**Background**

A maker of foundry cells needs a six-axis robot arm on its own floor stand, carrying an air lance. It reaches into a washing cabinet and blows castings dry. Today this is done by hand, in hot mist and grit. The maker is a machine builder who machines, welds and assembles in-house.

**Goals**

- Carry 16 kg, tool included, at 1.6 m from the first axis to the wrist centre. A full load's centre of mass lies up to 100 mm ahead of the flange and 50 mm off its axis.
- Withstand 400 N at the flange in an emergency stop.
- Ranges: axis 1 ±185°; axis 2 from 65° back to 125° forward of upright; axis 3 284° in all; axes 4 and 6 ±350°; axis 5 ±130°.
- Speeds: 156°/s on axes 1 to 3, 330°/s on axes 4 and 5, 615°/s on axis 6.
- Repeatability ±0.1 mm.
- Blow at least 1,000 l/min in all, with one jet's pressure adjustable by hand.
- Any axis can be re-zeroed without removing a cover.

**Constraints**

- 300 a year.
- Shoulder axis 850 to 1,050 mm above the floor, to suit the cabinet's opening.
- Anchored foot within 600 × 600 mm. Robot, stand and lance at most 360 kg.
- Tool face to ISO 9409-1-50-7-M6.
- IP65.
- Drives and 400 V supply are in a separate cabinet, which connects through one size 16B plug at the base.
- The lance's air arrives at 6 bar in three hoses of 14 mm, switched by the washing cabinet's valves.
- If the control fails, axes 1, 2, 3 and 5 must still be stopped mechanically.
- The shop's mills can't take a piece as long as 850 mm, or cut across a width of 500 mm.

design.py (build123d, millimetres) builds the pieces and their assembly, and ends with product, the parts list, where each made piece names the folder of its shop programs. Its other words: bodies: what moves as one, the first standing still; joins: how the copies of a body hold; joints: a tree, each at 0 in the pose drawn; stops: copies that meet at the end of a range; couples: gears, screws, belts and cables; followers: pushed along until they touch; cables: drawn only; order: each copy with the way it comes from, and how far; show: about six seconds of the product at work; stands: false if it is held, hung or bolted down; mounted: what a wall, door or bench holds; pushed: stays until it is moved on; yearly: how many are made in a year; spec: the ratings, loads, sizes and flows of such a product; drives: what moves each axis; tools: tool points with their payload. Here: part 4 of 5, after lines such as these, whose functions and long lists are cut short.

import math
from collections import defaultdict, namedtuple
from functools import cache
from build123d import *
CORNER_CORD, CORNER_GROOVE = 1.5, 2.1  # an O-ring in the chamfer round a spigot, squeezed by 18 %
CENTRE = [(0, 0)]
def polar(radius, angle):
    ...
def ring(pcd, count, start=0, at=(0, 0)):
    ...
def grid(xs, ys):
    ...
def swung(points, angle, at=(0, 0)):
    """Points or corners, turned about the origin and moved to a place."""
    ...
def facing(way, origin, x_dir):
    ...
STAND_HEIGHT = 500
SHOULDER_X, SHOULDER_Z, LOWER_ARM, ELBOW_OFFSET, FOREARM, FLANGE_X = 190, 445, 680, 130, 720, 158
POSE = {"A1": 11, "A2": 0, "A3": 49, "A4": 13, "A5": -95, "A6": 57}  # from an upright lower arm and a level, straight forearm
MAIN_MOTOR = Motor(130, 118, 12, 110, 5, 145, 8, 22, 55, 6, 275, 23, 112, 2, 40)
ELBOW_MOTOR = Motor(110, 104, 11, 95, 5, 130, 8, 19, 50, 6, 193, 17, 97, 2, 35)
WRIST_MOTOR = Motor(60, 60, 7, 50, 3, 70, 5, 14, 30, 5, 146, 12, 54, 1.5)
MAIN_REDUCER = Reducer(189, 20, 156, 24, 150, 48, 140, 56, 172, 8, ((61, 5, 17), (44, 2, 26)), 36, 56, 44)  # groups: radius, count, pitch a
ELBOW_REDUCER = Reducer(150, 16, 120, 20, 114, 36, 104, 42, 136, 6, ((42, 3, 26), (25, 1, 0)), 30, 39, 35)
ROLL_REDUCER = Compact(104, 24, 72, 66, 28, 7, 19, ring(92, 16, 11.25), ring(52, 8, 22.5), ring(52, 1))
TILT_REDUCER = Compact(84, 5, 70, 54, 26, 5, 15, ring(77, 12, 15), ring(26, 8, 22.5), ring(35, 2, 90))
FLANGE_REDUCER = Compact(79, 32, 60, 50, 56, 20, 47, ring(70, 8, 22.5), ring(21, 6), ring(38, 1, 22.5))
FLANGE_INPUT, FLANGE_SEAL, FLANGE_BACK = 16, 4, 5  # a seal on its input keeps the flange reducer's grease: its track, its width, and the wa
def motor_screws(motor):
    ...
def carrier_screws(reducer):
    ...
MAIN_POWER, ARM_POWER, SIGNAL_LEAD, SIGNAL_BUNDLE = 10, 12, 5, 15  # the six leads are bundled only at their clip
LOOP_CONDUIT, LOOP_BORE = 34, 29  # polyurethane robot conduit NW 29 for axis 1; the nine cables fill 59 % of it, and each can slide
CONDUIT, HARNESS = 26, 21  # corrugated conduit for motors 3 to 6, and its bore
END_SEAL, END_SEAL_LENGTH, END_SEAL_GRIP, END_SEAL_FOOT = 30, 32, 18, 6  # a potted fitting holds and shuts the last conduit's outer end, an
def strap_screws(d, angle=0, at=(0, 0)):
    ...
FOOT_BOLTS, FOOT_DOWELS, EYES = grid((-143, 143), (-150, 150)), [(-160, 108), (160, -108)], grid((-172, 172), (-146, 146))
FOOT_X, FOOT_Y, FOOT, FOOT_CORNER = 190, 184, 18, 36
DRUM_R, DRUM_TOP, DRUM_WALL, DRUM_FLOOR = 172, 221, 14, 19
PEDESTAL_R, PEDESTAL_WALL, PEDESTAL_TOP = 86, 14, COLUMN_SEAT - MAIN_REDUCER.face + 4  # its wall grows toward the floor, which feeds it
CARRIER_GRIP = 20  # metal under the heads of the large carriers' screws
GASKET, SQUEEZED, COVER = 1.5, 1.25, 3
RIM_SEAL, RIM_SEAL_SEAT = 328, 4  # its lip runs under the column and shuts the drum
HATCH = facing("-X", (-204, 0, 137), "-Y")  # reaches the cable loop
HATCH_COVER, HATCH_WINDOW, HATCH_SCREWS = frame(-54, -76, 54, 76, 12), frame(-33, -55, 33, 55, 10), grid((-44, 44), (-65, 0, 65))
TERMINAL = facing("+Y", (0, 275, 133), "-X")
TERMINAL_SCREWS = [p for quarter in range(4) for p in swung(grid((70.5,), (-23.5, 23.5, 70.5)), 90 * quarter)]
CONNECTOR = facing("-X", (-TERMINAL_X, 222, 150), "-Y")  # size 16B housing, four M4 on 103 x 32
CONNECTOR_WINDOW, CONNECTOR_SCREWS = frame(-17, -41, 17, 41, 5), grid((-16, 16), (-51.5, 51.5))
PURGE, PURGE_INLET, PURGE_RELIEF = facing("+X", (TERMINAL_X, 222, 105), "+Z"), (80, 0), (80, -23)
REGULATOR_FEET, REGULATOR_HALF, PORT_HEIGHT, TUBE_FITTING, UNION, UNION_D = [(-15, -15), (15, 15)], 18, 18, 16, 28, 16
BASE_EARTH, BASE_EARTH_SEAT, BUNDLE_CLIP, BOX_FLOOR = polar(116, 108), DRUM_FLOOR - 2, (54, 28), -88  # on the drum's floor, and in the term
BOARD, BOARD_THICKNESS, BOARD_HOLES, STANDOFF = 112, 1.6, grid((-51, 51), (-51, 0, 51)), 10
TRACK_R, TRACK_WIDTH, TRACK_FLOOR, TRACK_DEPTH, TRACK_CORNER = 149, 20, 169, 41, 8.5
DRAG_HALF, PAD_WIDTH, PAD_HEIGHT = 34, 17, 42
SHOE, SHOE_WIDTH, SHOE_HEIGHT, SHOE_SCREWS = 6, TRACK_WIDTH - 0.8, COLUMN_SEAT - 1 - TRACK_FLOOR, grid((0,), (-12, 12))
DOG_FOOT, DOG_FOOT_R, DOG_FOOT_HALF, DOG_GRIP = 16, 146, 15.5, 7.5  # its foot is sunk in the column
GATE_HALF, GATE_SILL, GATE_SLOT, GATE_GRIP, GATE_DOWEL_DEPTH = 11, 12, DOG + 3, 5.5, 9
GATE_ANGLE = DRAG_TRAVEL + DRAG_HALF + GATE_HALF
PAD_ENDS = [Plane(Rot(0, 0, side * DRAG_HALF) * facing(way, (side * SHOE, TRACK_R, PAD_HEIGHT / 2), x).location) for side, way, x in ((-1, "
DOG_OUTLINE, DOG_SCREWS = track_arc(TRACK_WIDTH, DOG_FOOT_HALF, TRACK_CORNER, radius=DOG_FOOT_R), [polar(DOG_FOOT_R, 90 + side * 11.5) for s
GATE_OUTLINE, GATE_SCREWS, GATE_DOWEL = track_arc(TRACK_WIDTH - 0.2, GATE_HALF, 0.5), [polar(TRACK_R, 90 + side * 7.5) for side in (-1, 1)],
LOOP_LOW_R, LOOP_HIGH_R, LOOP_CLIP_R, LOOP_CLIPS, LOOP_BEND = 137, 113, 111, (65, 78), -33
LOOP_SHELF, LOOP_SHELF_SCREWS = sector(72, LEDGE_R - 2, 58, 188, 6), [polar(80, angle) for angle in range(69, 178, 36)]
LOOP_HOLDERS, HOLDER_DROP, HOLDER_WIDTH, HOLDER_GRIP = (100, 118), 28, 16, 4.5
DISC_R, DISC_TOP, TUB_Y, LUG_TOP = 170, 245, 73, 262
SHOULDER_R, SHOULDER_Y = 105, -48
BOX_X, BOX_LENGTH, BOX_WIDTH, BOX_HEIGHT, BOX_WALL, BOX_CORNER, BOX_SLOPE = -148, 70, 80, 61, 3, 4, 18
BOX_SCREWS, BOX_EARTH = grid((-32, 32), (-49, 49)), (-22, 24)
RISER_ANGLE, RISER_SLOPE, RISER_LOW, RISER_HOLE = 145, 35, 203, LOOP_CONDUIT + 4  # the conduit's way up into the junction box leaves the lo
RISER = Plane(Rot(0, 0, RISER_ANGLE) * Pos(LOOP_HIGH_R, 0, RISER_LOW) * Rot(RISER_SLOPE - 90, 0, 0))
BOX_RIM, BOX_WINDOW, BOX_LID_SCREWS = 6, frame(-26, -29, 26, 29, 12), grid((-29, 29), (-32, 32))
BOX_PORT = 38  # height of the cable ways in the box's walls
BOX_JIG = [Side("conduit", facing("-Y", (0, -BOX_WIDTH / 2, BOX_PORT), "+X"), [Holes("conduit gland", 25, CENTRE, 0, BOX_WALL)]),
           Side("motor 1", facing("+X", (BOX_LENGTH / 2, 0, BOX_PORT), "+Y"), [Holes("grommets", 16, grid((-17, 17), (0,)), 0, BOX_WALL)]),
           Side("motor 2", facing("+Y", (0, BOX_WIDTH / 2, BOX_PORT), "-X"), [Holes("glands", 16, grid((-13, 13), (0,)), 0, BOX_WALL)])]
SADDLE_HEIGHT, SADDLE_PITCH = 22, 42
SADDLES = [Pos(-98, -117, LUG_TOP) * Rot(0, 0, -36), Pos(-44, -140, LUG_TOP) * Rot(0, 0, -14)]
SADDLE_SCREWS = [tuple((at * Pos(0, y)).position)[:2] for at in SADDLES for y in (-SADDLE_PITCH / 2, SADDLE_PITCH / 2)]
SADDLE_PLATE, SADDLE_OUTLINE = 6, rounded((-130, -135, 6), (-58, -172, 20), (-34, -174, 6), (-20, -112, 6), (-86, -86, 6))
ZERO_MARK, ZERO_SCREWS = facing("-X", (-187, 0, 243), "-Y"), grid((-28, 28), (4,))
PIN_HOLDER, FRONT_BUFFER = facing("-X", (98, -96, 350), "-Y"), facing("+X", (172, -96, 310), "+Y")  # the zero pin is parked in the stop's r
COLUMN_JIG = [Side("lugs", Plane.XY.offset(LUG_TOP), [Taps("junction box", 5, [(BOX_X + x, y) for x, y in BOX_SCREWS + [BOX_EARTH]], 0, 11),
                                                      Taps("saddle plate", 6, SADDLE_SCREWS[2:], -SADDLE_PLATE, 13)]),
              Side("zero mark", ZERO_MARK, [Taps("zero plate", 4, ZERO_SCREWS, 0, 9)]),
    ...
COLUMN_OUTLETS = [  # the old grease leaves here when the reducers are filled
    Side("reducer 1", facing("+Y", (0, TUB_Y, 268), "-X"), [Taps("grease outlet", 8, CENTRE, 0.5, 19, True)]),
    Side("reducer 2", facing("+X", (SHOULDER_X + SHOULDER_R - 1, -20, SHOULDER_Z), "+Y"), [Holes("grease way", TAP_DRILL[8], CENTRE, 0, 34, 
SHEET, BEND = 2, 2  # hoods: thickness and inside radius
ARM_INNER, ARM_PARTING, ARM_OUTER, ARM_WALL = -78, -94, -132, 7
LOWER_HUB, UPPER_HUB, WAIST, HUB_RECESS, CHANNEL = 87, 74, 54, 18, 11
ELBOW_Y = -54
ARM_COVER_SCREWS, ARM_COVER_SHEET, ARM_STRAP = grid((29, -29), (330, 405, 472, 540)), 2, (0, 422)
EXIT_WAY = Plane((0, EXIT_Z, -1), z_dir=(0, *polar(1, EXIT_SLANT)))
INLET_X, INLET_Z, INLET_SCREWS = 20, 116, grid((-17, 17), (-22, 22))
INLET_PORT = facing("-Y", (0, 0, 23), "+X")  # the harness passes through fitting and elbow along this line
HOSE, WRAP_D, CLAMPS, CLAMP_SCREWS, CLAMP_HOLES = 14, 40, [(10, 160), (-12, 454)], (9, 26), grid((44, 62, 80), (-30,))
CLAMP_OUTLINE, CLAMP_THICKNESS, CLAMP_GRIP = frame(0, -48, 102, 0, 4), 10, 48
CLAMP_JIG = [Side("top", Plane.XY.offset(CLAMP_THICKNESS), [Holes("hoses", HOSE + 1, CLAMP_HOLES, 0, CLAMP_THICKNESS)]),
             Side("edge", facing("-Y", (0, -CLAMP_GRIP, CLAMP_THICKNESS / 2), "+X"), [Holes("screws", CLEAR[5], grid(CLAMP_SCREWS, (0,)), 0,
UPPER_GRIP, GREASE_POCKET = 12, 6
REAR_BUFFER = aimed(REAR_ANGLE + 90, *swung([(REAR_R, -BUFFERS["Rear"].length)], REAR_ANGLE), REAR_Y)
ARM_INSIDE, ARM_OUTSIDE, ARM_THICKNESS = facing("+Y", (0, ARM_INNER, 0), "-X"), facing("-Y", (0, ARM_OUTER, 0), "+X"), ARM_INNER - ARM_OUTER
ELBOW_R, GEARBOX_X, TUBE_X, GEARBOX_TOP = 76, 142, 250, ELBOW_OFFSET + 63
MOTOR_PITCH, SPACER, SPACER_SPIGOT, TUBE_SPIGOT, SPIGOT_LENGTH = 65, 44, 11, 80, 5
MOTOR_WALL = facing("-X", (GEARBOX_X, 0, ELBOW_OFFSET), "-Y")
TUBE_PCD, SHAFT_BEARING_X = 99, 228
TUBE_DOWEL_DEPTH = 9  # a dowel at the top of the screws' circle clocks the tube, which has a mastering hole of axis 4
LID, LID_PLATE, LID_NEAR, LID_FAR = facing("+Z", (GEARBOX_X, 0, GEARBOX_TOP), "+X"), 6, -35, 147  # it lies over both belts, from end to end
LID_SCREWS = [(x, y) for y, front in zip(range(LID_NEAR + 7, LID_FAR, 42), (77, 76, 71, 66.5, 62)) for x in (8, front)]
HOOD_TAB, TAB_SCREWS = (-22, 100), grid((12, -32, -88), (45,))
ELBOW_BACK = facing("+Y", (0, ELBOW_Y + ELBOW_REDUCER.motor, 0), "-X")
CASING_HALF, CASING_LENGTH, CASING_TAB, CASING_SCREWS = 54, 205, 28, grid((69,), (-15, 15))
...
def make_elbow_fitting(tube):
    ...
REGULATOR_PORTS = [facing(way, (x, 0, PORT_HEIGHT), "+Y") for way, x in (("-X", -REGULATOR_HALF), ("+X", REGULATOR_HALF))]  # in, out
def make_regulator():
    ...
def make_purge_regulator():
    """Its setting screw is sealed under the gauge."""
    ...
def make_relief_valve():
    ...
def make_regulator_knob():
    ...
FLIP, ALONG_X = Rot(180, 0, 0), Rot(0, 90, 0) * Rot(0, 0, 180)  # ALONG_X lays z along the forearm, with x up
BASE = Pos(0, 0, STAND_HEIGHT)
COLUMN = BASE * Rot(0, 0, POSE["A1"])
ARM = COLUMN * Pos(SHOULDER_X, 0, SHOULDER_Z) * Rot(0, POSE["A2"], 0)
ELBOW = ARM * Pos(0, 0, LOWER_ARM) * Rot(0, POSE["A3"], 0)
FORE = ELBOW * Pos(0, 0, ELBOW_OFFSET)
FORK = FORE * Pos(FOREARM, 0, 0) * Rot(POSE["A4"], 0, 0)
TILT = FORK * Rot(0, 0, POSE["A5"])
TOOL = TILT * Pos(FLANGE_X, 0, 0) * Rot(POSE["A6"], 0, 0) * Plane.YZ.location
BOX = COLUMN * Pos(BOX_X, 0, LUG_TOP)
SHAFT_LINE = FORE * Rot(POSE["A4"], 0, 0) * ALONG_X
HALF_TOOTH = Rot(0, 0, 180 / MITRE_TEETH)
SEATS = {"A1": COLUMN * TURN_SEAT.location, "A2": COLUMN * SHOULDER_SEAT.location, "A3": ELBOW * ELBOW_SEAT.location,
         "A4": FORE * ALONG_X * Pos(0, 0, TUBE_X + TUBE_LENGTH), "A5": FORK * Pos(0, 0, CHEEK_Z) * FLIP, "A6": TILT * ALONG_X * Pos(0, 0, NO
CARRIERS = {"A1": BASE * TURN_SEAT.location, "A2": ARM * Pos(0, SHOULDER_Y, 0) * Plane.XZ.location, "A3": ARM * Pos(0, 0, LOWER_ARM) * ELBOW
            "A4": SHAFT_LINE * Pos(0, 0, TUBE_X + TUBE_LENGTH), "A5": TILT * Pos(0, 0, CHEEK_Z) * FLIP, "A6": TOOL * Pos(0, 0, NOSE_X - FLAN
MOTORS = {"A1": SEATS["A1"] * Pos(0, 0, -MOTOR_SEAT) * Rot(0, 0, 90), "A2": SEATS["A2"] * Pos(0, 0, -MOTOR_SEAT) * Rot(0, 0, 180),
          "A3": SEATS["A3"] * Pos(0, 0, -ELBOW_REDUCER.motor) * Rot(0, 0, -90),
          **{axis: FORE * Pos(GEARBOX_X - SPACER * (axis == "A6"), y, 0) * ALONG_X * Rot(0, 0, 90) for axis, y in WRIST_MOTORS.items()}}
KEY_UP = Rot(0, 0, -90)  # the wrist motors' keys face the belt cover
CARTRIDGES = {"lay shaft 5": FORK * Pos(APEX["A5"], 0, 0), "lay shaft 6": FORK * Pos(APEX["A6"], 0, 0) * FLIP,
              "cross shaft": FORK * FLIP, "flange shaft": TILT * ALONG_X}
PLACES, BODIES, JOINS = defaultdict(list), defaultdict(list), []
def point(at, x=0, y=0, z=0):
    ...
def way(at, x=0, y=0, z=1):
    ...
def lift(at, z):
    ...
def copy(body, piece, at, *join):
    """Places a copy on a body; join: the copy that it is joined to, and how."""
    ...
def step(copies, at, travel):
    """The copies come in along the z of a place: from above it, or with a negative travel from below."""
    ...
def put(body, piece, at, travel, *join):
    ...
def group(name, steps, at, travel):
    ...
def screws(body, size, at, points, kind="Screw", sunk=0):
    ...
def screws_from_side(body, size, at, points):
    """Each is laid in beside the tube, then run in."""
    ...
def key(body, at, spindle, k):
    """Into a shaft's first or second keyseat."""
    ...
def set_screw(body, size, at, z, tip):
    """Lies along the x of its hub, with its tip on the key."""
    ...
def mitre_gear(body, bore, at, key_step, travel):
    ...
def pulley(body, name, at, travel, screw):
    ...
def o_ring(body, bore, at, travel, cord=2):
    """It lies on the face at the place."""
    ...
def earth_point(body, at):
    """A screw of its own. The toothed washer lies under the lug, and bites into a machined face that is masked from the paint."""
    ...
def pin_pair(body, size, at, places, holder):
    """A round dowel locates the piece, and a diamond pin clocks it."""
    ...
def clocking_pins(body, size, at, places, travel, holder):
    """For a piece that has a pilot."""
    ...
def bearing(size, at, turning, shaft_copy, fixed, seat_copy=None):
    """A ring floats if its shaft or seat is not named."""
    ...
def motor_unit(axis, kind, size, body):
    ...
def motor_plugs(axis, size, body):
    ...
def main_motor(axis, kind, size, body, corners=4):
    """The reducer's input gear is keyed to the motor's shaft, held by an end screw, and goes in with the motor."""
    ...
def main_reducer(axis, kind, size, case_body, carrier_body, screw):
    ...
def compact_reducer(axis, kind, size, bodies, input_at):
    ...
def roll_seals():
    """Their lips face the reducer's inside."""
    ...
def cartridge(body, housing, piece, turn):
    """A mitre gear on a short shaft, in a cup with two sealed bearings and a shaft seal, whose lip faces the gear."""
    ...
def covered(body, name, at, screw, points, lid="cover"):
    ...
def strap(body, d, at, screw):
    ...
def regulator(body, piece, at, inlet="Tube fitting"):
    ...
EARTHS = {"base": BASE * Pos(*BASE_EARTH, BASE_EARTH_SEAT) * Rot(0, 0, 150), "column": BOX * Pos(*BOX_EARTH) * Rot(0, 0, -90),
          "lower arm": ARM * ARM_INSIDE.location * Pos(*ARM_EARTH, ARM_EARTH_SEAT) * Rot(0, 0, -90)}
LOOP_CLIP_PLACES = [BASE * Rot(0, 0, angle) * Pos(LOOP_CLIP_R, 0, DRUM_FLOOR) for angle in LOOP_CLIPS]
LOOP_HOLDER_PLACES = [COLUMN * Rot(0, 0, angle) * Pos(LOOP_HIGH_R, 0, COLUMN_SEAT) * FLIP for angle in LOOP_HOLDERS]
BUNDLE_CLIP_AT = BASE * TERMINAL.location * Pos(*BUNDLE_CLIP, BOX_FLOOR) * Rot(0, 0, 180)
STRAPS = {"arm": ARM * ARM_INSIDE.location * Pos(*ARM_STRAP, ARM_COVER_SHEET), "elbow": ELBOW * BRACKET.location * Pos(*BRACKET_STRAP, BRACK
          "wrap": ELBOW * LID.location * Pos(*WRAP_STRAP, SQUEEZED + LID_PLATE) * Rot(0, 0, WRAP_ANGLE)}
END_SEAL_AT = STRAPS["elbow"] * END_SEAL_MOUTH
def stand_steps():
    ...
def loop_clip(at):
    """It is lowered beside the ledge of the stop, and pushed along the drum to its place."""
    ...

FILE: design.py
def track_steps():
    track, steps = lift(BASE, TRACK_FLOOR) * Rot(0, 0, 90), []
    for gate in (track * Rot(0, 0, side * GATE_ANGLE) for side in (-1, 1)):
        steps += [put("base", "Dowel 12x20", gate * Pos(*GATE_DOWEL[0], -GATE_DOWEL_DEPTH), 70, "Base-1", "press"), put("base", "Stop gate", gate, 60),
                  screws("base", "M6x16", lift(gate, GATE_GRIP), GATE_SCREWS, sunk=TRACK_DEPTH)]
    at = lift(track, (SHOE_HEIGHT - PAD_HEIGHT) / 2)
    buffer = [{"put": [copy("drag stop", "Stop pad", at)]}]
    for end in (at * plane.location for plane in PAD_ENDS):
        buffer += [put("drag stop", "Stop shoe", end, 20), screws("drag stop", "M5x16", lift(end, SHOE), SHOE_SCREWS, "Sunk screw")]
    return [*steps, *group("buffer", buffer, BASE, 60)]


def base_steps():
    dog = lift(SEATS["A1"], -DOG_FOOT) * Rot(0, 0, -90)
    column = [{"put": [copy("column", "Column", COLUMN)]}, put("column", "Stop dog", dog, 30), screws("column", "M8x20", lift(dog, DOG_GRIP), DOG_SCREWS, sunk=DOG_FOOT),
              *main_reducer("A1", "Main", MAIN_REDUCER, "column", "base", "M8x35"),
              *(s for at in LOOP_HOLDER_PLACES for s in (put("column", "Loop holder", at, 20), screws("column", "M6x16", lift(at, HOLDER_GRIP), CENTRE, sunk=2 * HOLDER_DROP)))]
    drum = [*earth_point("base", EARTHS["base"]), *(s for at in LOOP_CLIP_PLACES for s in loop_clip(at)),
            put("base", "Loop shelf", lift(BASE, PEDESTAL_TOP), 60), screws("base", "M4x10", lift(BASE, PEDESTAL_TOP + COVER), LOOP_SHELF_SCREWS, "Button screw"), *track_steps()]
    turntable = [{"put": [copy("base", "Base", BASE)]}, *drum, put("base", "Rim seal", lift(BASE, DRUM_TOP - RIM_SEAL_SEAT), 20), *group("column", column, BASE, 120),
                 screws("base", "M8x35", lift(CARRIERS["A1"], MAIN_REDUCER.face + CARRIER_GRIP), carrier_screws(MAIN_REDUCER), "Joint screw"),
                 put("base", "Screw plug M10x10", lift(CARRIERS["A1"], MAIN_REDUCER.face + CARRIER_GRIP), 20)]
    terminal, connector = BASE * TERMINAL.location, BASE * CONNECTOR.location * Rot(0, 0, 180)
    inward = lift(terminal, SQUEEZED + COVER) * Rot(0, 180, 0)
    board = [{"put": [copy("base", "Terminal cover", lift(terminal, SQUEEZED))]},
             step([copy("base", "Standoff", inward * Pos(x, y), "Terminal cover-1", "press") for x, y in BOARD_HOLES], inward, -20),
             put("base", "Resolver board", lift(inward, STANDOFF), 20), screws("base", "M3x6", lift(inward, STANDOFF + BOARD_THICKNESS), BOARD_HOLES)]
    return [*group("turntable", turntable, BASE, 40), screws("base", "M16x35", lift(BASE, FOOT - 1), FOOT_BOLTS),
            step([copy("base", "Lifting eye", BASE * Pos(x, y, FOOT - 1)) for x, y in EYES], BASE, 18),
            step([copy("base", "Connector socket", connector), copy("base", "Connector hood", connector)], connector, 30),
            screws("base", "M4x12", lift(connector, 4), CONNECTOR_SCREWS),
            put("base", f"Cable clip {SIGNAL_BUNDLE}", BUNDLE_CLIP_AT, 5 - BOX_FLOOR), screws("base", "M4x8", lift(BUNDLE_CLIP_AT, 2), CENTRE, "Button screw", -BOX_FLOOR),
            put("base", "Terminal gasket", terminal, 20), *group("board", board, terminal, 60),
            screws("base", "M5x12", lift(terminal, SQUEEZED + COVER), TERMINAL_SCREWS, "Button screw"),
            *covered("base", "Hatch", BASE * HATCH.location, "M5x12", HATCH_SCREWS),
            put("base", "Elbow fitting 8", BASE * PURGE.location * Pos(*PURGE_INLET), 10), put("base", "Relief valve", BASE * PURGE.location * Pos(*PURGE_RELIEF), 10),
            *regulator("base", "Purge regulator", BASE * PURGE.location, "Orifice fitting")]

def column_steps():
    tube = lift(BOX, COVER)
    rim = lift(tube, BOX_HEIGHT) * Rot(0, -BOX_SLOPE, 0)
    (conduit,), grommets, glands = ([tube * side.plane.location * Pos(*p) for p in side.cuts[0].points] for side in BOX_JIG)
    box = [{"put": [copy("column", "Junction flange", BOX)]}, put("column", "Junction box", tube, 20, "Junction flange-1", "weld"),  # TIG
           put("column", "Junction rim", rim, 20, "Junction box-1", "weld"),
           put("column", "Conduit gland", conduit, 20), put("column", "Gland nut M25", lift(conduit, -BOX_WALL - 5), -10),
           *(put("column", f"Grommet {d}", at, 10, "Junction box-1", "snap") for d, at in zip((SIGNAL_LEAD, 10), grommets)),
           *(s for at in glands for s in (put("column", "Cable gland", at, 12), put("column", "Gland nut M16", lift(at, -BOX_WALL - 5), -10)))]
    cover = [{"put": [copy("column", "Motor cover", COLUMN)]}, put("column", "Motor cover lid", COLUMN, 20, "Motor cover-1", "weld")]  # TIG
    return [*main_motor("A1", "Main", MAIN_MOTOR, "column"), *main_reducer("A2", "Main", MAIN_REDUCER, "column", "lower arm", "M8x35"),
            *main_motor("A2", "Main", MAIN_MOTOR, "column"),
            *(put("column", "Screw plug M8x10", COLUMN * side.plane.location, 12) for side in COLUMN_OUTLETS),
            put("column", "Zero pin", COLUMN * PIN_HOLDER.location, 34), put("column", "Front buffer", COLUMN * FRONT_BUFFER.location, 14),
            *earth_point("column", EARTHS["column"]),
            *group("junction box", box, BOX, 90), screws("column", "M5x12", tube, BOX_SCREWS),  # on sealant
            *covered("column", "Junction", lift(rim, BOX_RIM), "M4x10", BOX_LID_SCREWS, "lid"),
            put("column", "Saddle plate", lift(COLUMN, LUG_TOP - SADDLE_PLATE), 20), step([copy("column", "Conduit saddle", COLUMN * at) for at in SADDLES], COLUMN, 20),
            screws("column", "M6x50", saddles := lift(COLUMN, LUG_TOP + 2 * SADDLE_HEIGHT), SADDLE_SCREWS[:2]), screws("column", "M6x60", saddles, SADDLE_SCREWS[2:]),
            put("column", "Zero plate", mark := COLUMN * ZERO_MARK.location, 20), screws("column", "M4x10", lift(mark, COVER), ZERO_SCREWS, "Button screw"),
            *group("motor cover", cover, COLUMN, 260),
            *(screws("column", "M5x8", lift(COLUMN * side.plane.location, SHEET), side.cuts[0].points, "Button screw") for side in COLUMN_JIG[-2:])]


INLET = ARM * Pos(INLET_X, ARM_OUTER, INLET_Z) * Plane.XZ.location
GUIDES = [ARM * Pos(x, ARM_OUTER, z - CLAMP_THICKNESS / 2) for x, z in CLAMPS]


def arm_steps():
    inner, hub = ARM * ARM_INSIDE.location, CARRIERS["A2"]
    return [step([copy("lower arm", "Lower arm", ARM)], hub, 60), screws("lower arm", "M8x35", lift(hub, MAIN_REDUCER.face + CARRIER_GRIP), carrier_screws(MAIN_REDUCER), "Joint screw"),
            put("lower arm", "Screw plug M10x10", lift(hub, SHOULDER_Y - ARM_OUTER), 20),
            put("lower arm", "Rear buffer", ARM * REAR_BUFFER.location, 14), *earth_point("lower arm", EARTHS["lower arm"]),
            put("lower arm", "Arm cover", inner, 20), screws("lower arm", "M4x8", lift(inner, ARM_COVER_SHEET), ARM_COVER_SCREWS, "Button screw"),  # on sealant
            put("lower arm", "Arm grommet", lift(inner, ARM_COVER_SHEET), 10, "Arm cover-1", "snap"), *strap("lower arm", CONDUIT, STRAPS["arm"], "M5x12"),
            step([copy("lower arm", "Conduit elbow", INLET), copy("lower arm", "Conduit fitting", INLET)], INLET, 20), screws("lower arm", "M5x20", lift(INLET, 13), INLET_SCREWS),
            step([copy("lower arm", "Hose guide", at) for at in GUIDES], hub, 20),
            *(screws("lower arm", "M5x55", at * CLAMP_JIG[1].plane.location, CLAMP_JIG[1].cuts[0].points) for at in GUIDES)]


def elbow_steps():
    hub, flange = CARRIERS["A3"], lift(ELBOW * ELBOW_BACK.location, ELBOW_MOTOR.flange)
    housing = [{"put": [copy("forearm", "Elbow housing", ELBOW)]}, put("forearm", "Elbow fitting 4", ELBOW * ELBOW_PURGE.location, 10),
               *main_reducer("A3", "Elbow", ELBOW_REDUCER, "forearm", "lower arm", "M6x30"),
               *main_motor("A3", "Elbow", ELBOW_MOTOR, "forearm", corners=2), screws("forearm", "M8x35", lift(flange, 11), POSTS, "Stud"),
               step([copy("forearm", "Cover post", flange * Pos(*p)) for p in POSTS], flange, 12), put("forearm", "Grease nipple", ELBOW * ELBOW_OUTLET.location, 12),
               *(put("forearm", "Elbow buffer", ELBOW * seat.location, 14) for seat in ELBOW_BUFFERS), screws("forearm", "M5x12", ELBOW * LUG_END.location, LOCK_SCREWS, "Set screw"),
               put("forearm", "Distributor", ELBOW * DISTRIBUTOR.location, 20),
               screws("forearm", "M5x16", lift(ELBOW * DISTRIBUTOR.location, 8), DISTRIBUTOR_SCREWS),
               put("forearm", "Elbow motor cover", ELBOW * facing("-X", ELBOW_BACK.origin, "+Y").location, 150),
               screws("forearm", "M4x8", lift(ELBOW * ELBOW_BACK.location, SHEET), CASING_SCREWS, "Button screw"),
               screws("forearm", "M5x8", lift(flange, POST_LENGTH + SHEET), POSTS, "Button screw"),
               put("forearm", "Conduit bracket", ELBOW * BRACKET.location, 20), screws("forearm", "M5x16", lift(ELBOW * BRACKET.location, BRACKET_PLATE), BRACKET_SCREWS, "Sunk screw"),
               put("forearm", "Conduit seal", STRAPS["elbow"], 20), screws("forearm", "M5x12", lift(STRAPS["elbow"], END_SEAL_FOOT), strap_screws(END_SEAL), "Button screw")]
    return [*group("elbow", housing, hub, -60), screws("lower arm", "M8x25", lift(hub, ELBOW_REDUCER.face + UPPER_GRIP), carrier_screws(ELBOW_REDUCER), "Joint screw"),
            put("lower arm", "Screw plug M10x10", lift(hub, ELBOW_Y - ARM_OUTER - HUB_RECESS), 20)]


def wrist_pulley(body, at):
    return pulley(body, "Wrist pulley", lift(at, WRIST_PULLEY_Z + PULLEYS["Wrist pulley"].hub), 25, "M3x6")


def pulley_flange(body):
    end = lift(CARTRIDGES[body], LAY_END)
    return [put(body, "Pulley flange", end, 10), screws(body, "M3x8", lift(end, PULLEY_FLANGE), CENTRE, "Sunk screw")]


def wrist_belt(piece, side, body):
    """It is slipped on while its idler stands back."""
    slide = side * Pos(*BELTS[piece].idler, CHEEK_Z)
    idler = lift(slide, SLIDE)
    return [put("fork", "Idler slide", slide, 30), screws("fork", "M4x12", idler, SLIDE_SCREWS), step([copy("fork", "Idler stud", idler), copy(body, "Idler roller", idler)], side, 20),
            put("fork", piece, lift(side, WRIST_PULLEY_Z + PULLEYS["Wrist pulley"].hub + 0.5), 15)]


def wrist_steps():
    line, neck = SHAFT_LINE, FOREARM + NECK_X + 3
    inner = FORE * ALONG_X
    shafts = [{"put": [copy("middle shaft", "Middle shaft", line)]},
              *(put("middle shaft", "Needle bearing", lift(line, x), travel, "Middle shaft-1", "press") for x, travel in ((MIDDLE_REAR, -20), (MIDDLE_FRONT - NEEDLE_WIDTH, 20))),
              *(step(bearing("6202", lift(line, neck + 11 * k), "middle shaft", "Middle shaft-1", "fork", "Fork-1"), line, 60) for k in range(2)),
              *mitre_gear("middle shaft", 15, lift(line, FOREARM + APEX["A5"]) * FLIP, key("middle shaft", line, "Middle shaft-1", 1), -30),
              put("rotor 6", "Inner shaft", inner, 460),
              step([copy(body, f"Thrust bearing {race}", lift(line, MIDDLE_FRONT)) for body, race in (("middle shaft", "rear"), ("rotor 6", "front"))], line, 80),
              *mitre_gear("rotor 6", 8, lift(inner, FOREARM + APEX["A6"]) * FLIP, key("rotor 6", inner, "Inner shaft-1", 1), -70),
              step(bearing("686", lift(line, FOREARM + STEADY_X), "rotor 6", "Inner shaft-1", "fork"), line, 10)]
    # The 6807 is the floating bearing of axis 5: the cross shaft's cup slides into its inner ring
    tilt_body = [{"put": [copy("tilt", "Tilt body", TILT)]}, step(bearing("6807", lift(TILT, SUPPORT_SEAL - TILT_Z), "fork", None, "tilt", "Tilt body-1"), TILT, -20),
                 put("tilt", "Tilt seal", lift(TILT, SUPPORT_SEAL - TILT_Z) * FLIP, 10, "Tilt body-1", "press"), o_ring("tilt", TILT_REDUCER.out - 10, lift(TILT, TILT_FACE), 20),
                 *(put("tilt", "Screw plug M8x10", TILT * side.plane.location, 12) for side in TILT_PORTS)]
    tilt_reducer = [{"put": compact_reducer("A5", "Tilt", TILT_REDUCER, ("fork", "tilt", "tilt input"), SEATS["A5"])},
                    clocking_pins("tilt", "6x14", lift(CARRIERS["A5"], TILT_REDUCER.face - 8), TILT_REDUCER.dowels, 12, "Tilt reducer carrier-1"),
                    {"put": [copy("fork", f"O-ring {TILT_REDUCER.pilot - 4}x2", lift(SEATS["A5"], 2.35))], "in_place": "opened"}]  # stretched over the pilot
    flange_seal = copy("tilt", "Flange reducer input seal", lift(SEATS["A6"], FLANGE_SEAL - FLANGE_BACK) * FLIP)  # its lip faces the reducer's inside
    flange_reducer = [{"put": [*compact_reducer("A6", "Flange", FLANGE_REDUCER, ("tilt", "flange", "flange shaft"), SEATS["A6"]), flange_seal]},
                      clocking_pins("flange", "6x14", lift(CARRIERS["A6"], FLANGE_REDUCER.face - 9), FLANGE_REDUCER.dowels, 12, "Flange reducer carrier-1")]
    cross, lay = Rot(0, 0, -POSE["A5"]) * HALF_TOOTH, Rot(0, 0, -POSE["A4"]) * HALF_TOOTH
    outer = [{"put": [copy("outer shaft", "Outer shaft", line)]}, step(bearing("6005", lift(line, SHAFT_BEARING_X), "outer shaft", "Outer shaft-1", "forearm"), line, -70),
             key("outer shaft", line, "Outer shaft-1", 1)]
    tube, block_seat = FORE * ALONG_X * Pos(0, 0, TUBE_X) * Rot(0, 0, TUBE_CLOCK), lift(FORK * FLIP, CHEEK_Z)
    wrist = [{"put": [copy("fork", "Fork", FORK)]}, *group("long shafts", shafts, line, -140),
             *cartridge("lay shaft 5", "fork", "Lay shaft", HALF_TOOTH), *cartridge("lay shaft 6", "fork", "Lay shaft", lay),
             *group("tilt body", tilt_body, FORK * ALONG_X, 120), *group("tilt reducer", tilt_reducer, FORK, 40),
             screws("fork", "M3x12", lift(FORK, CHEEK_Z + TILT_REDUCER.flange), TILT_REDUCER.case_screws),
             screws("tilt", "M5x16", lift(CARRIERS["A5"], TILT_REDUCER.face + 6), TILT_REDUCER.out_screws),  # at 9 kN each they hold 140 N m without the pins
             *(put("tilt", "Tilt buffer", TILT * seat.location, 9) for seat in TILT_BUFFERS),
             *cartridge("cross shaft", "fork", "Lay shaft", cross), *cartridge("flange shaft", "tilt", "Flange shaft", Location()),
             o_ring("tilt", FLANGE_REDUCER.pilot + 2, SEATS["A6"], 20, 1), *group("flange reducer", flange_reducer, SEATS["A6"], 40),
             screws("tilt", "M4x40", lift(SEATS["A6"], FLANGE_REDUCER.flange), FLANGE_REDUCER.case_screws),
             put("flange", "Tool flange", TOOL, 20), screws("flange", "M5x16", lift(TOOL, -FLANGE_BORE_DEPTH), FLANGE_REDUCER.out_screws),
             *wrist_pulley("lay shaft 5", CARTRIDGES["lay shaft 5"] * HALF_TOOTH), *wrist_pulley("tilt input", FORK),
             *wrist_pulley("lay shaft 6", CARTRIDGES["lay shaft 6"] * lay), *wrist_pulley("cross shaft", CARTRIDGES["cross shaft"] * cross),
             *wrist_belt("Tilt belt", FORK, "idler 5"), *wrist_belt("Flange belt", FORK * FLIP, "idler 6"),
             *pulley_flange("lay shaft 5"), *pulley_flange("lay shaft 6"),
             *(put("fork", "Screw plug M8x10", FORK * side.plane.location, 12) for side in FORK_JIG),
             *(s for side in (FORK, FORK * FLIP) for s in (put("fork", "Fork cover", lift(side, CHEEK_Z), 40), screws("fork", "M4x25", lift(side, CHEEK_Z + CAP_GRIP), CAP_SCREWS))),  # on sealant
             clocking_pins("fork", "6x14", lift(CARRIERS["A4"], ROLL_REDUCER.face + 8) * FLIP, ROLL_REDUCER.dowels, 20, "Fork-1"),
             o_ring("fork", ROLL_REDUCER.out - 6, lift(CARRIERS["A4"], ROLL_REDUCER.face), -420, 1.5),
             step(compact_reducer("A4", "Roll", ROLL_REDUCER, ("forearm", "fork", "outer shaft"), CARRIERS["A4"]) + roll_seals(), line, -420),
             screws("fork", "M5x40", lift(CARRIERS["A4"], -2) * FLIP, ROLL_REDUCER.out_screws),
             *group("outer shaft", outer, line, -400), set_screw("outer shaft", "M4x5", CARRIERS["A4"], -18, key_top(25)),
             o_ring("forearm", ROLL_REDUCER.pilot + 2, lift(SEATS["A4"], 1.6), -400), put("forearm", "Forearm tube", tube, -400),
             *screws_from_side("forearm", "M5x20", lift(SEATS["A4"], -TUBE_FLANGE) * FLIP, ROLL_REDUCER.case_screws), o_ring("forearm", TUBE_SPIGOT, tube, -140, CORNER_CORD),
             *(put("forearm", "Screw plug M8x10", tube * side.plane.location, 12) for side in TUBE_JIG[:-1]),
             pin_pair("fork", "4x12", lift(block_seat, -ZERO_DOWEL_DEPTH), ZERO_BLOCK_DOWELS, "Fork-1"),
             put("fork", "Zero block", block_seat, 20), screws("fork", "M4x20", lift(block_seat, ZERO_BLOCK), ZERO_BLOCK_SCREWS)]
    return [clocking_pins("forearm", "6x14", lift(inner, TUBE_X - TUBE_DOWEL_DEPTH), ring(TUBE_PCD, 1), 20, "Elbow housing-1"),
            *group("wrist", wrist, line, 140), *screws_from_side("forearm", "M8x30", lift(tube, COLLAR_GRIP), ring(TUBE_PCD, 4))]


def wrist_motor_steps():
    line, size = SHAFT_LINE, WRIST_MOTOR
    steps = []
    for axis, body, screw in (("A4", "outer shaft", "M4x5"), ("A5", "middle shaft", "M4x8")):
        at, rotor, width = MOTORS[axis], f"rotor {axis[1]}", PULLEYS[f"Motor pulley {axis[1]}"].width
        seat, back = lift(at, BELT_X[axis] - GEARBOX_X) * KEY_UP, lift(at, -size.flange) * FLIP
        motor = [{"put": motor_unit(axis, "Wrist", size, "forearm")}, motor_plugs(axis, size, "forearm"), *pulley(rotor, f"Motor pulley {axis[1]}", seat, 40, "M4x8")]
        if axis == "A4":  # its pulley reaches beyond the shaft, and is drawn against the shoulder
            motor += [put(rotor, "Thick washer M6", lift(seat, width), 10), screws(rotor, "M6x35", lift(seat, width + 3), CENTRE, "Button screw")]
        # The limp belt is threaded in over the shafts' ends, and held open through the cover's window while the motor's pulley slides into it from its free end.
        belt = {"put": [copy("forearm", f"Motor belt {axis[1]}", FORE * Plane.YZ.offset(BELT_X[axis] + 1.5).location)], "in_place": "threaded"}
        steps += [key(body, line, f"{body.capitalize()}-1", 0), *pulley(body, f"Shaft pulley {axis[1]}", lift(line, BELT_X[axis] + width) * FLIP, 80, screw), belt,
                  o_ring("forearm", size.seal, at, -20, size.cord), *group(f"motor {axis[1]}", motor, at, -65),
                  step([copy("forearm", "Washer M4", back * Pos(*p)) for p in motor_screws(size)], back, 10), screws("forearm", "M4x16", lift(back, 0.8), motor_screws(size))]
    at = MOTORS["A6"]
    motor = [{"put": motor_unit("A6", "Wrist", size, "forearm")}, motor_plugs("A6", size, "forearm"),
             put("rotor 6", "Coupling", at * KEY_UP, 30), set_screw("rotor 6", "M4x5", at * KEY_UP, 19, key_top(size.shaft, size.key)),
             o_ring("forearm", size.seal, lift(at, -0.8 * size.cord), 60, size.cord), put("forearm", "Motor spacer", lift(at, SPACER) * KEY_UP, 60),
             o_ring("forearm", size.spigot, lift(at, SPACER), 20, CORNER_CORD)]
    return [*steps, step(bearing("6802", lift(line, MIDDLE_REAR + 1), "middle shaft", "Middle shaft-1", "forearm"), line, -30), key("rotor 6", FORE * ALONG_X, "Inner shaft-1", 0),
            *group("motor 6", motor, at, -24), screws("forearm", "M5x60", lift(at, -size.flange) * FLIP, motor_screws(size)),
            set_screw("rotor 6", "M4x8", at * KEY_UP, SPACER - 7, key_top(8)), put("forearm", "Screw plug M8x10", lift(at, SPACER) * KEY_UP * SPACER_JIG[0].plane.location, 12),
            *covered("forearm", "Belt", ELBOW * LID.location, "M4x16", LID_SCREWS), *strap("forearm", WRAP_D, STRAPS["wrap"], "M5x8"),
            put("forearm", "Motor hood", FORE, 100), screws("forearm", "M4x8", lift(ELBOW * MOTOR_WALL.location, SHEET), TAB_SCREWS, "Button screw")]


HEAD, UP = lift(TOOL, HEAD_Z), Rot(-90, 0, 0)
REGULATOR = TOOL * Pos(0, ADAPTER_TOP) * UP * Pos(REGULATOR_X, -12, SHELF)
UNION_CLIP = lift(TOOL, ADAPTER) * FLIP * Pos(*UNION_SCREW) * Rot(0, 0, 35)  # behind the bar, it takes the middle hose's pull
UNION_AT = UNION_CLIP * clip_eye(UNION_D) * Pos(0, 7) * Rot(90, 0, 0)
AIR_INLETS = [TOOL * Pos(BAR_INLET, NOZZLE_Y, ADAPTER) * FLIP, *(HEAD * Pos(x, y, -YOKE / 2) * FLIP for x, y in YOKE_PORTS)]


def tool_steps():
    bar, shelf = lift(TOOL, ADAPTER), TOOL * Pos(0, ADAPTER_TOP) * UP
    blocks, clamps = [HEAD * Pos(x, BLOCK_LOW) for x in RISERS], [HEAD * Pos(x, STAY_Y) for x in RISERS]
    bridge = [{"put": [copy("flange", "Nozzle block", blocks[0], "Riser-1", "glue")]},
              put("flange", "Top stay", blocks[0] * Pos(BLOCK_TO - STAY_SEAT, TOP_STAY_Y) * ALONG_X, 20, "Nozzle block-1", "glue"),
              step([copy("flange", "Nozzle block", blocks[1], "Riser-2", "glue")], HEAD * ALONG_X, 20)]
    JOINS.append(["Top stay-1", "Nozzle block-2", "glue"])
    head = [{"put": [copy("flange", "Nozzle yoke", HEAD)]},
            step([copy("flange", "Riser", HEAD * Pos(x, YOKE_TOP - RISER_SEAT) * UP, "Nozzle yoke-1", "glue") for x in RISERS], HEAD * UP, 20),
            step([copy("flange", "Cross clamp", at) for at in clamps], HEAD * UP, 100), put("flange", "Stay", clamps[0] * Pos(-20, 0, -17) * ALONG_X, 200),
            step([copy("flange", "Set screw M6x6", lift(at, RISER_D / 2 + 6)) for at in clamps], HEAD, 10),
            step([copy("flange", "Set screw M6x6", lift(at, -17 - STAY_D / 2 - 6) * FLIP) for at in clamps], HEAD, -10), *group("nozzle bridge", bridge, HEAD * UP, 20),
            step([copy("flange", "Nozzle", at * Pos(*BLOCK_NOZZLE) * FLIP) for at in blocks], HEAD, -10)]
    return [clocking_pins("flange", "6x14", lift(TOOL, -7), [FLANGE_PIN], 20, "Tool flange-1"), put("flange", "Tool adapter", TOOL, 30),
            screws("flange", "M6x16", lift(TOOL, ADAPTER_GRIP), ADAPTER_SCREWS), pin_pair("flange", "6x14", lift(bar, -8), BAR_DOWELS, "Tool adapter-1"),
            put("flange", "Tool bar", bar, 20), screws("flange", "M8x35", lift(bar, BAR), BAR_SCREWS),
            put("flange", "Screw plug M16x16", bar * BAR_JIG[0].plane.location, 18),
            step([copy("flange", "Nozzle", bar * Pos(x, NOZZLE_Y, BAR)) for x in NOZZLE_XS], bar, 10),
            *group("nozzle head", head, HEAD, -20), screws("flange", "M8x55", lift(HEAD, -YOKE / 2) * FLIP, [(x, -y) for x, y in YOKE_SCREWS]),
            step([copy("flange", f"{kind} fitting", at) for kind, at in zip(("Hose", "Tube", "Hose"), AIR_INLETS)], TOOL, -10),
            put("flange", "Regulator shelf", shelf, 20), screws("flange", "M6x25", lift(shelf, SHELF), SHELF_SCREWS),
            *regulator("flange", "Regulator", REGULATOR), put("flange", "Regulator head", REGULATOR, 12), put("flange", f"Cable clip {UNION_D}", UNION_CLIP, 20),
            put("flange", "Hose union", UNION_AT, 30, f"Cable clip {UNION_D}-1", "clamp"), screws("flange", "M4x10", lift(UNION_CLIP, 2), CENTRE)]


ORDER = stand_steps() + base_steps() + column_steps() + arm_steps() + elbow_steps() + wrist_steps() + wrist_motor_steps() + tool_steps()


# ================================================================ cables and hoses
def via(body, at, *stations):
    """Points x, y, z with their directions, in a link's own coordinates."""
    return [[body, point(at, *s[:3]), way(at, *s[3:])] for s in stations]


def cable(d, *runs, finish="black rubber"):
    return {"d": d, "finish": finish, "through": [station for run in runs for station in run]}


def alongside(stations, side):
    """The same run, shifted to one side without a twist."""
    for body, at, ahead in stations:
        side = (side - Vector(ahead) * side.dot(Vector(ahead))).normalized() * side.length
        yield [body, point(Pos(*at), *side), ahead]


def tie(body, at, d):
    """Once round a conduit or wrap that runs along the z of a place."""
    return via(body, at, *((*polar(d / 2 + 1, angle), 0, *polar(1, angle + 90), 0) for angle in range(10, 361, 50)))


def to_plug(body, axis, motor, k):
    return via(body, MOTORS[axis] * motor_sockets(motor)[k], (0, 0, 2 * motor.plug, 0, 0, -1))


LOOP_END = LOOP_CLIP_PLACES[-1] * clip_eye(LOOP_CONDUIT) * Pos(0, 12) * Rot(90, 0, 0)  # the conduit's two mouths; z is the way that the loom runs
LOOP_TOP = COLUMN * RISER.offset((LUG_TOP - RISER_LOW) / math.sin(math.radians(RISER_SLOPE))).location
POWER_PLACES = [(ARM_POWER, polar(8, 270)), (MAIN_POWER, polar(9, 187)), (MAIN_POWER, polar(9, 353))]  # in the conduit's bore
LEAD_PLACES = [polar(radius, angle) for radius, angle in ((11.5, 63), (11.5, 36), (2, 90), (11.5, 144), (11.5, 117), (11.5, 90))]

def rolling_loop():
    """The bend rolls 0.45 degrees for each of axis 1, never reaches the shelf, and leans outward only below the ledge; the upper run is never free for more than 120 degrees"""
    low, high = DRUM_FLOOR + LOOP_CONDUIT / 2, PEDESTAL_TOP + COVER + LOOP_CONDUIT / 2
    round_drum = lambda radius, angle, z, along, up=0, inward=0: (*polar(radius, angle), z, *swung([(-inward, along)], angle)[0], up)
    rise, lean = (high - low) / 2, (LOOP_LOW_R - LOOP_HIGH_R) / 4
    bend = [round_drum(radius, LOOP_BEND - math.degrees(rise * s / radius), high - rise * (1 + c), -c - s * inward / radius, s, inward / rise)
            for c, s in (polar(1, angle) for angle in range(30, 151, 30)) for radius, inward in [(LOOP_HIGH_R + lean * (1 + c) ** 2, 2 * lean * (1 + c) * s)]]
    return [*via("base", LOOP_END, (0, 0, 0, 0, 0, 1)), *(station for at in LOOP_CLIP_PLACES[::-1] for station in via("base", at * clip_eye(LOOP_CONDUIT), (0, 0, 0, 0, -1, 0))),
            *via("base", BASE, *(round_drum(LOOP_LOW_R, angle, low, -1) for angle in (20, LOOP_BEND)), *bend),
            *via("column", COLUMN, *(round_drum(LOOP_HIGH_R, angle, high, 1) for angle in range(LOOP_BEND - POSE["A1"], LOOP_HOLDERS[0] - 20, 36))),
            *(station for at in LOOP_HOLDER_PLACES for station in via("column", at, (0, 0, HOLDER_DROP, 0, -1, 0))),
            *via("column", COLUMN * RISER.location, (0, 0, 28, 0, 0, 1)), *via("column", LOOP_TOP, (0, 0, 0, 0, 0, 1))]


def to_terminal_box(place):
    """From a place in the loop's lower mouth."""
    run = via("base", LOOP_END, (0, 0, 0, 0, 0, -1)) + via("base", BASE, (-12, 137, 47, -1, 0, 0.7), (-32, 143, 74, -0.4, 0.5, 0.8), (-38, 174, 100, 0, 1, 0.55))
    return alongside(run, Vector(point(LOOP_END, *place)) - LOOP_END.position)


TIE_X, ARM_CORD_Z = 472, 602
WRAP_TIE, WRAP_TIE_TAIL = FORE * Plane((532, 90, -31), (0, -1, 0), (2, 0, -1)).location, 110
CONDUIT_TIES = [COLUMN * Plane(at, z_dir=ahead).location for at, ahead in (((-120, -98, 288), (7, -7, -2)), ((-114, -104, 286), (7, -6, -2)), ((22, -153, 280), (7, -1, -0.5)))]
WRAP = (via("lower arm", ARM, (58, -162, 520, 0, 0, 1), (62, -162, 635, 0.08, 0, 1))
        + via("forearm", FORE, (35, -104, 4, 0.33, 1, 0.9), (138, -14, 88, 0.9, 1, 0.25)) + via("forearm", STRAPS["wrap"], (0, 0, WRAP_D / 2, 0, 1, 0))
        + via("forearm", FORE, (300, 94, 62, 1, 0.12, -0.4), (430, 90, 17, 1, 0, -0.45), (520, 90, -25, 1, 0, -0.45), (610, 84, -80, 1, -0.3, -0.8)))


def hose(k):
    """It slides through the guides as the arm moves; its spare length lies on the floor."""
    x, y = CLAMP_HOLES[k]
    s = 16 * (k - 1)
    along_bar = via("flange", TOOL, (-90, -49, -30, 1, 0, 0.1), (180, -49, -30, 1, 0, 0), (RISERS[1] - 48, -16, -92, 1, 0.4, 0))
    inlet = via("flange", AIR_INLETS[k], (0, 0, 20, 0, 0, -1))
    return cable(HOSE, via("base", BASE, (-620, -330 + s, 7 - STAND_HEIGHT, 1, 0.2, 0), (-340 + s, -255, -290, 0.5, 0.15, 1), (-143 + 0.7 * s, -222, -36 - 0.7 * s, 1, 0.03, 1),
                           (57 + 0.8 * s, -215, 158 - 0.6 * s, 0.85, 0.1, 1)),
                 via("column", COLUMN, (216 + s, -202, 345 - 0.4 * s, 0.55, 0.15, 1), (274 + s, -182, 480, 0.1, 0.15, 1)),
                 *(via("lower arm", at, (x, y, CLAMP_THICKNESS / 2, 0, 0, 1)) for at in GUIDES), alongside(WRAP, Vector(polar(9, 150 + 120 * k))),
                 [inlet, via("flange", UNION_AT, (0, 0, 0, 0, 0, 1)), along_bar + inlet][k])


def port(body, at, k):
    """Into a regulator's inlet, or out of its outlet."""
    return via(body, at * REGULATOR_PORTS[k].location, (0, 0, TUBE_FITTING, 0, 0, 2 * k - 1))


DISTRIBUTOR_AT, PORT_Z = ELBOW * DISTRIBUTOR.location, COVER + BOX_PORT
BOARD_AT = BASE * TERMINAL.offset(SQUEEZED + COVER - STANDOFF - BOARD_THICKNESS).location * Rot(0, 180, 0)
EXIT_AT = lift(ARM * ARM_INSIDE.location, ARM_COVER_SHEET) * EXIT_WAY.location
SUPPLY_PLUG, RESOLVER_PLUGS = (36, 47), grid(range(-40, 41, 16), (-43,))
BREAKOUT = (-10, -16, PORT_Z - 6)  # where the loom fans out in the junction box
BUNDLE_AT, BUNDLE_PLACES = BUNDLE_CLIP_AT * clip_eye(SIGNAL_BUNDLE), ring(SIGNAL_BUNDLE - SIGNAL_LEAD, 6)
PLUG_AT, PURGE_AT, EARTH_COLOUR = BASE * CONNECTOR.location * Rot(0, 0, 180), BASE * PURGE.location, "#9fbf20 plastic"
CABLES = [
    # to the control cabinet: motor cable and data cable
    cable(22, via("base", PLUG_AT * HOOD_GLANDS[0], (0, 0, 22, 0, 0, 1)), via("base", BASE, (-330, 222, -40, -0.55, 0, -1), (-680, 222, 11 - STAND_HEIGHT, -1, 0, 0))),
    cable(14, via("base", PLUG_AT * HOOD_GLANDS[1], (0, 0, 22, 0, 0, 1)), via("base", BASE, (-235, 215, -110, -0.55, 0, -1), (-620, 180, 7 - STAND_HEIGHT, -1, 0, 0))),
    # purge air
    cable(8, via("base", BASE, (-660, 260, 4 - STAND_HEIGHT, 1, 0, 0), (-200, 290, 4 - STAND_HEIGHT, 1, 0, 0), (80, 250, -300, 0.3, -0.15, 1)), port("base", PURGE_AT, 0)),
    cable(8, port("base", PURGE_AT, 1), via("base", PURGE_AT * Pos(*PURGE_INLET), (-20, 0, PORT_HEIGHT, 1, 0, 0))),
    # earth leads of the base, the column and the lower arm
    cable(4, via("base", BASE * CONNECTOR.location, (10, -35, -12, 0, 0, -1)), via("base", BASE, (-57, 180, 104, 0, -1, -0.4), (-60, 130, 66, -0.2, -0.6, -1)),
          via("base", EARTHS["base"], (14, 0, 3, -1, 0, -0.5)), finish=EARTH_COLOUR),
    cable(3, via("column", BOX, (*BREAKOUT, -0.6, -1, 0), (-14, -22, 22, -0.2, 0, -1)), via("column", EARTHS["column"], (14, 0, 3, -1, 0, 0)), finish=EARTH_COLOUR),
    cable(3, via("lower arm", ARM, (0, -106, 280, 0, 0, 1)), via("lower arm", EARTHS["lower arm"], (14, 0, 3, -1, 0, 0)), finish=EARTH_COLOUR),
    # board lead, power cables, and a signal lead with its plug for each motor; their slack lets the cover be taken off
    cable(5, via("base", BASE * CONNECTOR.location, (8, 28, -12, 0, 0, -1)), via("base", BOARD_AT, (*SUPPLY_PLUG, 0, 0, 0, -1))),
    *(cable(d, to_terminal_box(place), via("base", BASE * CONNECTOR.location, (*module, -12, -0.35, 0.3, 1)), finish="orange plastic")
      for (d, place), module in zip(POWER_PLACES, ((-7, -25), (-8, -10), (7, -18)))),
    *(cable(SIGNAL_LEAD, to_terminal_box(place), via("base", BUNDLE_AT, (x, 8, z, 0, -1, 0), (x, -8, z, 0, -1, 0)),
            via("base", BOARD_AT, (plug[0] / 5 - 2, 62, 58, 1, 0, -0.5), (plug[0] / 3 + 22, 20, 36, 0, -1, -0.2), (*plug, 0, 0, 0, -1)), finish="grey plastic")
      for plug, (x, z), place in zip(RESOLVER_PLUGS, BUNDLE_PLACES, LEAD_PLACES)),
    # loop of axis 1, and its nine cables where they leave it in the junction box
    cable(LOOP_CONDUIT, rolling_loop(), finish="black plastic"),
    *(cable(d, via("column", LOOP_TOP, (*place, 0, 0, 0, 1)), via("column", BOX, (*BREAKOUT, -0.4, -0.2, 1)), finish="orange plastic") for d, place in POWER_PLACES),
    *(cable(SIGNAL_LEAD, via("column", LOOP_TOP, (*place, 0, 0, 0, 1)), via("column", BOX, (*BREAKOUT, 0, 0.4, 1)), finish="grey plastic") for place in LEAD_PLACES),
    # power and signal leads of motors 1 and 2
    *(cable(d, via("column", BOX, (*BREAKOUT, 1, side, 0), (33, side * 17, PORT_Z, 1, 0, 0), (42, side * 17, PORT_Z, 1, 0, 0), (74.5, side * 15, PORT_Z + 36, 0, 0, 1)), to_plug("column", "A1", MAIN_MOTOR, k), finish=finish)
      for k, (d, side, finish) in enumerate(((MAIN_POWER, 1, "orange plastic"), (SIGNAL_LEAD, -1, "grey plastic")))),
    *(cable(d, via("column", BOX, (*BREAKOUT, side, 1, 0), (side * 13, 30, PORT_Z, 0, 1, 0), (side * 13, 66, PORT_Z, 0, 1, 0)),
            via("column", COLUMN, (-80, 116 - side * 10, 310, 1, 0, 0.1), (125, 104 - side * 10, 362, 1, 0, 0.2)), to_plug("column", "A2", MAIN_MOTOR, k))
      for k, (d, side) in enumerate(((MAIN_POWER, 1), (SIGNAL_LEAD + 2, -1)))),  # this signal lead lies in the open: it has a sleeve, which its gland grips
    # conduit round the column, and the harness inside the lower arm
    cable(CONDUIT, via("column", BOX, (0, -BOX_WIDTH / 2 - 14, PORT_Z, 0.3, -1, -0.25)), *(via("column", COLUMN * at, (0, 0, SADDLE_HEIGHT, 1, 0, 0)) for at in SADDLES),
          via("column", COLUMN, (114, -160, 278, 1, 0, 0.08), (230, -160, 362, 0.35, 0, 1)), via("lower arm", INLET, (0, -58, 23, -0.2, 1, 0)), finish="#c9cad2 plastic"),
    cable(HARNESS, via("lower arm", INLET * INLET_PORT.location, (0, 0, 58, 0, 0, -1), (0, 0, 18, 0, 0, -1)), via("lower arm", INLET, (0, 10, -2, 0, 0.2, -1)),
          via("lower arm", ARM, (12, -100, 190, -0.15, 0, 1), (0, -100, 280, 0, 0, 1))),
    # A third conduit crosses axis 3, 450 long between its straps and drawn taut. The elbow's strap lies opposite the forearm: so the conduit lies close round the hub at both
    # ends of the range, each time on the side away from the forearm, and hangs slack only while the forearm points away. It stands proud of the hub's rear edge
    cable(CONDUIT, via("lower arm", ARM, (0, -100, 280, 0, 0, 1)), via("lower arm", EXIT_AT, (0, 0, 0, 0, 0, 1)), via("lower arm", STRAPS["arm"], (0, -10, CONDUIT / 2, 0, 1, 0), (0, 10, CONDUIT / 2, 0, 1, 0)),
          via("forearm", ELBOW, (8, -62, -101, -1, 0, -0.15), (-80, -60, -53, -0.6, 0.3, 1)), via("forearm", END_SEAL_AT, (0, 0, 0, 0, 0, 1), (0, 0, END_SEAL_GRIP, 0, 0, 1)),
          finish="#f2920c plastic"),
    # Beyond that strap nothing flexes: the cores go on in a closed sleeve, potted at both ends, close round the cover of motor 3 and not inside it
    cable(HARNESS, via("forearm", END_SEAL_AT, (0, 0, END_SEAL_GRIP, 0, 0, 1), (0, 0, END_SEAL_LENGTH, 0, 0, 1)), via("forearm", ELBOW, (-77, 86, -50, 0.4, 0, -1), (-18, 68, -86, 1, -0.4, 0), (66, 52, -76, 1, 0, 0.2)),
          via("forearm", DISTRIBUTOR_AT, (0, -22, 18, 0, 1, 0)), finish="#4a4d53 plastic"),
    cable(4, via("forearm", DISTRIBUTOR_AT, (20, 22, 8, 0.5, 1, 0)), via("forearm", ELBOW, (76, 42, 80, -0.6, -1, 0)), via("forearm", ELBOW * ELBOW_PURGE.location, (-20, 0, PORT_HEIGHT, 1, 0, 0))),  # purge tube
    # leads of motors 3 to 6
    *(cable(d, via("forearm", DISTRIBUTOR_AT, (26, -4 - 11 * k, 10, 1, 0, 0)), to_plug("forearm", "A3", ELBOW_MOTOR, k)) for k, d in enumerate((8, SIGNAL_LEAD))),
    *(cable((6, SIGNAL_LEAD)[k], via("forearm", DISTRIBUTOR_AT, outlet), to_plug("forearm", axis, WRIST_MOTOR, k)) for k in range(2)
      for axis, outlet in (("A6", (26, 14 - 7 * k, 6, 1, 0, 0)), ("A5", (26, 18, 28 - 12 * k, 1, 0, 0)), ("A4", (8 + 10 * k, 12, 34, 0, 0, 1)))),
    # air hoses, and their wrap over the elbow and along the forearm: a smooth sleeve
    *(hose(k) for k in range(3)),
    # the middle hose steps down to a tube, and feeds the inner head nozzle through the regulator
    cable(8, via("flange", UNION_AT, (0, 0, UNION, 0, 0, 1)), port("flange", REGULATOR, 0)),
    cable(8, port("flange", REGULATOR, 1), via("flange", TOOL, (150, 26, -44, 1, -0.7, -0.8), (RISERS[0] - 34, 2, -76, 1, 0, 0)), via("flange", AIR_INLETS[1], (0, 0, TUBE_FITTING, 0, 0, -1))),
    cable(3, via("column", COLUMN, (-124, -136, LUG_TOP + 2, 1, -1, -0.3)), via("base", BASE, (34, -212, 162, 1, -0.3, -0.8))),  # cords that hold the hoses up
    cable(3, via("base", BASE, (*EYES[1], FOOT + 16, -1, -0.6, 0), (-200, 60, 24, 0, -1, -0.1), (-206, -150, 2, 0.1, -1, -0.3), (-172, -224, -50, 0.8, -1, -1))),
    cable(3, via("forearm", FORE, *((TIE_X, *polar(TUBE_R + 2, angle), 0, *polar(1, angle + 90)) for angle in range(75, 286, 35)),  # tie round the forearm and the wrap
                 *((TIE_X, 90 + y, z - 2, 0, -z, y) for y, z in (polar(WRAP_D / 2 + 1.5, angle) for angle in range(-75, 76, 50))), (TIE_X, *polar(TUBE_R + 2, 72), 0, -1, 0.27))),
    cable(2, tie("forearm", WRAP_TIE, WRAP_D), via("forearm", WRAP_TIE, (WRAP_D / 2 + 1, WRAP_TIE_TAIL, 0, 0, 1, 0))),  # tie near the wrap's end
    *(cable(2, tie("column", at, CONDUIT), finish="stainless steel") for at in CONDUIT_TIES),  # steel ties on both sides of the saddles
    cable(2, via("lower arm", lift(ARM, ARM_CORD_Z), *((x, y, 0, *polar(1, angle), 0) for x, y, angle in (  # cord round the lower arm and the wrap
        (-1, -77, 180), (-56, -77, 180), (-64, -86, 270), (-64, -96, 280), (-58, -123, 284), (-48, -134, 336), (51, -181, 335), (73, -179, 38), (81, -158, 102),
        (64, -83, 104), (56, -77, 180), (1, -77, 180))))),
    cable(WRAP_D, WRAP, finish="#c4c3c9 plastic")]


def copies(name, piece):
    return [at * piece for at in PLACES[name]]


if __name__ == "__main__":
    assembly = Compound(children=[
        *copies("Stand foot", make_stand_foot()),  # Stand foot
        *copies("Stand leg", make_stand_leg()),  # Stand leg
        *copies("Stand top", make_stand_top()),  # Stand top
        *copies("Dowel 12x20", make_dowel(12, 20)),  # Dowel 12x20
        *copies("Diamond pin 12x20", make_diamond_pin(12, 20)),  # Diamond pin 12x20
        *copies("Column", make_column()),  # Column
        *copies("Main reducer carrier", make_carrier(MAIN_REDUCER)),  # Main reducer carrier
        *copies("Main reducer case", make_case(MAIN_REDUCER)),  # Main reducer case
        *copies("Main reducer seal", make_lip_seal(MAIN_REDUCER.out, MAIN_REDUCER.out + 6, 7)),  # Main reducer seal
        *copies("Main reducer outer race", make_outer_ring(*main_bearings(MAIN_REDUCER)[0])),  # Main reducer outer race
        *copies("Main reducer inner race", make_inner_ring(*main_bearings(MAIN_REDUCER)[0])),  # Main reducer inner race
        *copies("O-ring 157x2", make_o_ring(157, 2)),  # O-ring 157x2
        *copies("Joint screw M8x35", make_screw(8, 35)),  # Joint screw M8x35
        *copies("Diamond pin 8x16", make_diamond_pin(8, 16)),  # Diamond pin 8x16
        *copies("O-ring 132x2", make_o_ring(132, 2)),  # O-ring 132x2
        *copies("Base", make_base()),  # Base
        *copies("Rim seal", make_rim_seal()),  # Rim seal
        *copies("Stop dog", make_stop_dog()),  # Stop dog
        *copies("Screw M8x20", make_screw(8, 20)),  # Screw M8x20
        *copies("Stop gate", make_stop_gate()),  # Stop gate
        *copies("Stop shoe", make_stop_shoe()),  # Stop shoe
        *copies("Stop pad", make_stop_pad()),  # Stop pad
        *copies("Loop holder", make_loop_holder()),  # Loop holder
        *copies("Loop shelf", make_loop_shelf()),  # Loop shelf
        *copies("Cable clip 34", make_cable_clip(LOOP_CONDUIT, 6)),  # Cable clip 34
        *copies("Screw M6x12", make_screw(6, 12)),  # Screw M6x12
        *copies("Cable clip 15", make_cable_clip(SIGNAL_BUNDLE)),  # Cable clip 15
        *copies("Screw plug M10x10", make_set_screw(10, 10)),  # Screw plug M10x10
        *copies("Terminal cover", make_terminal_cover()),  # Terminal cover
        *copies("Standoff", make_sleeve(3, 4.2, 0, STANDOFF)),  # Standoff
        *copies("Resolver board", make_resolver_board()),  # Resolver board
        *copies("Screw M3x6", make_screw(3, 6)),  # Screw M3x6
        *copies("Screw M16x35", make_screw(16, 35)),  # Screw M16x35
        *copies("Lifting eye", make_lifting_eye()),  # Lifting eye
        *copies("Connector socket", make_connector_socket()),  # Connector socket
        *copies("Connector hood", make_connector_hood()),  # Connector hood
        *copies("Screw M4x12", make_screw(4, 12)),  # Screw M4x12
        *copies("Earth lug", make_earth_lug()),  # Earth lug
        *copies("Toothed washer", make_sleeve(5.3, 10, 0, 0.6)),  # Toothed washer
        *copies("Screw M5x8", make_screw(5, 8)),  # Screw M5x8
        *copies("Terminal gasket", make_terminal_gasket()),  # Terminal gasket
        *copies("Button screw M5x12", make_button_screw(5, 12)),  # Button screw M5x12
        *copies("Hatch gasket", make_hatch_gasket()),  # Hatch gasket
        *copies("Hatch cover", make_hatch_cover()),  # Hatch cover
        *copies("Elbow fitting 8", make_elbow_fitting(8)),  # Elbow fitting 8
        *copies("Relief valve", make_relief_valve()),  # Relief valve
        *copies("Purge regulator", make_purge_regulator()),  # Purge regulator
        *copies("Regulator", make_regulator()),  # Regulator
        *copies("Screw M4x16", make_screw(4, 16)),  # Screw M4x16
        *copies("Regulator head", make_regulator_knob()),  # Regulator head
        *copies("Tube fitting", make_fitting(14, TUBE_FITTING, 5.5)),  # Tube fitting
        *copies("Orifice fitting", make_orifice_fitting()),  # Orifice fitting
        *copies("Junction flange", make_junction_flange()),  # Junction flange
        *copies("Junction box", make_junction_box()),  # Junction box
        *copies("Junction rim", make_junction_rim()),  # Junction rim
        *copies("Conduit gland", make_conduit_gland()),  # Conduit gland
        *copies("Gland nut M25", make_gland_nut(25, 30)),  # Gland nut M25
        *copies("Grommet 5", make_grommet([(0, 0, 8)], BOX_WALL, SIGNAL_LEAD)),  # Grommet 5
        *copies("Grommet 10", make_grommet([(0, 0, 8)], BOX_WALL, 10)),  # Grommet 10
        *copies("Cable gland", make_cable_gland()),  # Cable gland
        *copies("Gland nut M16", make_gland_nut(16, 19)),  # Gland nut M16
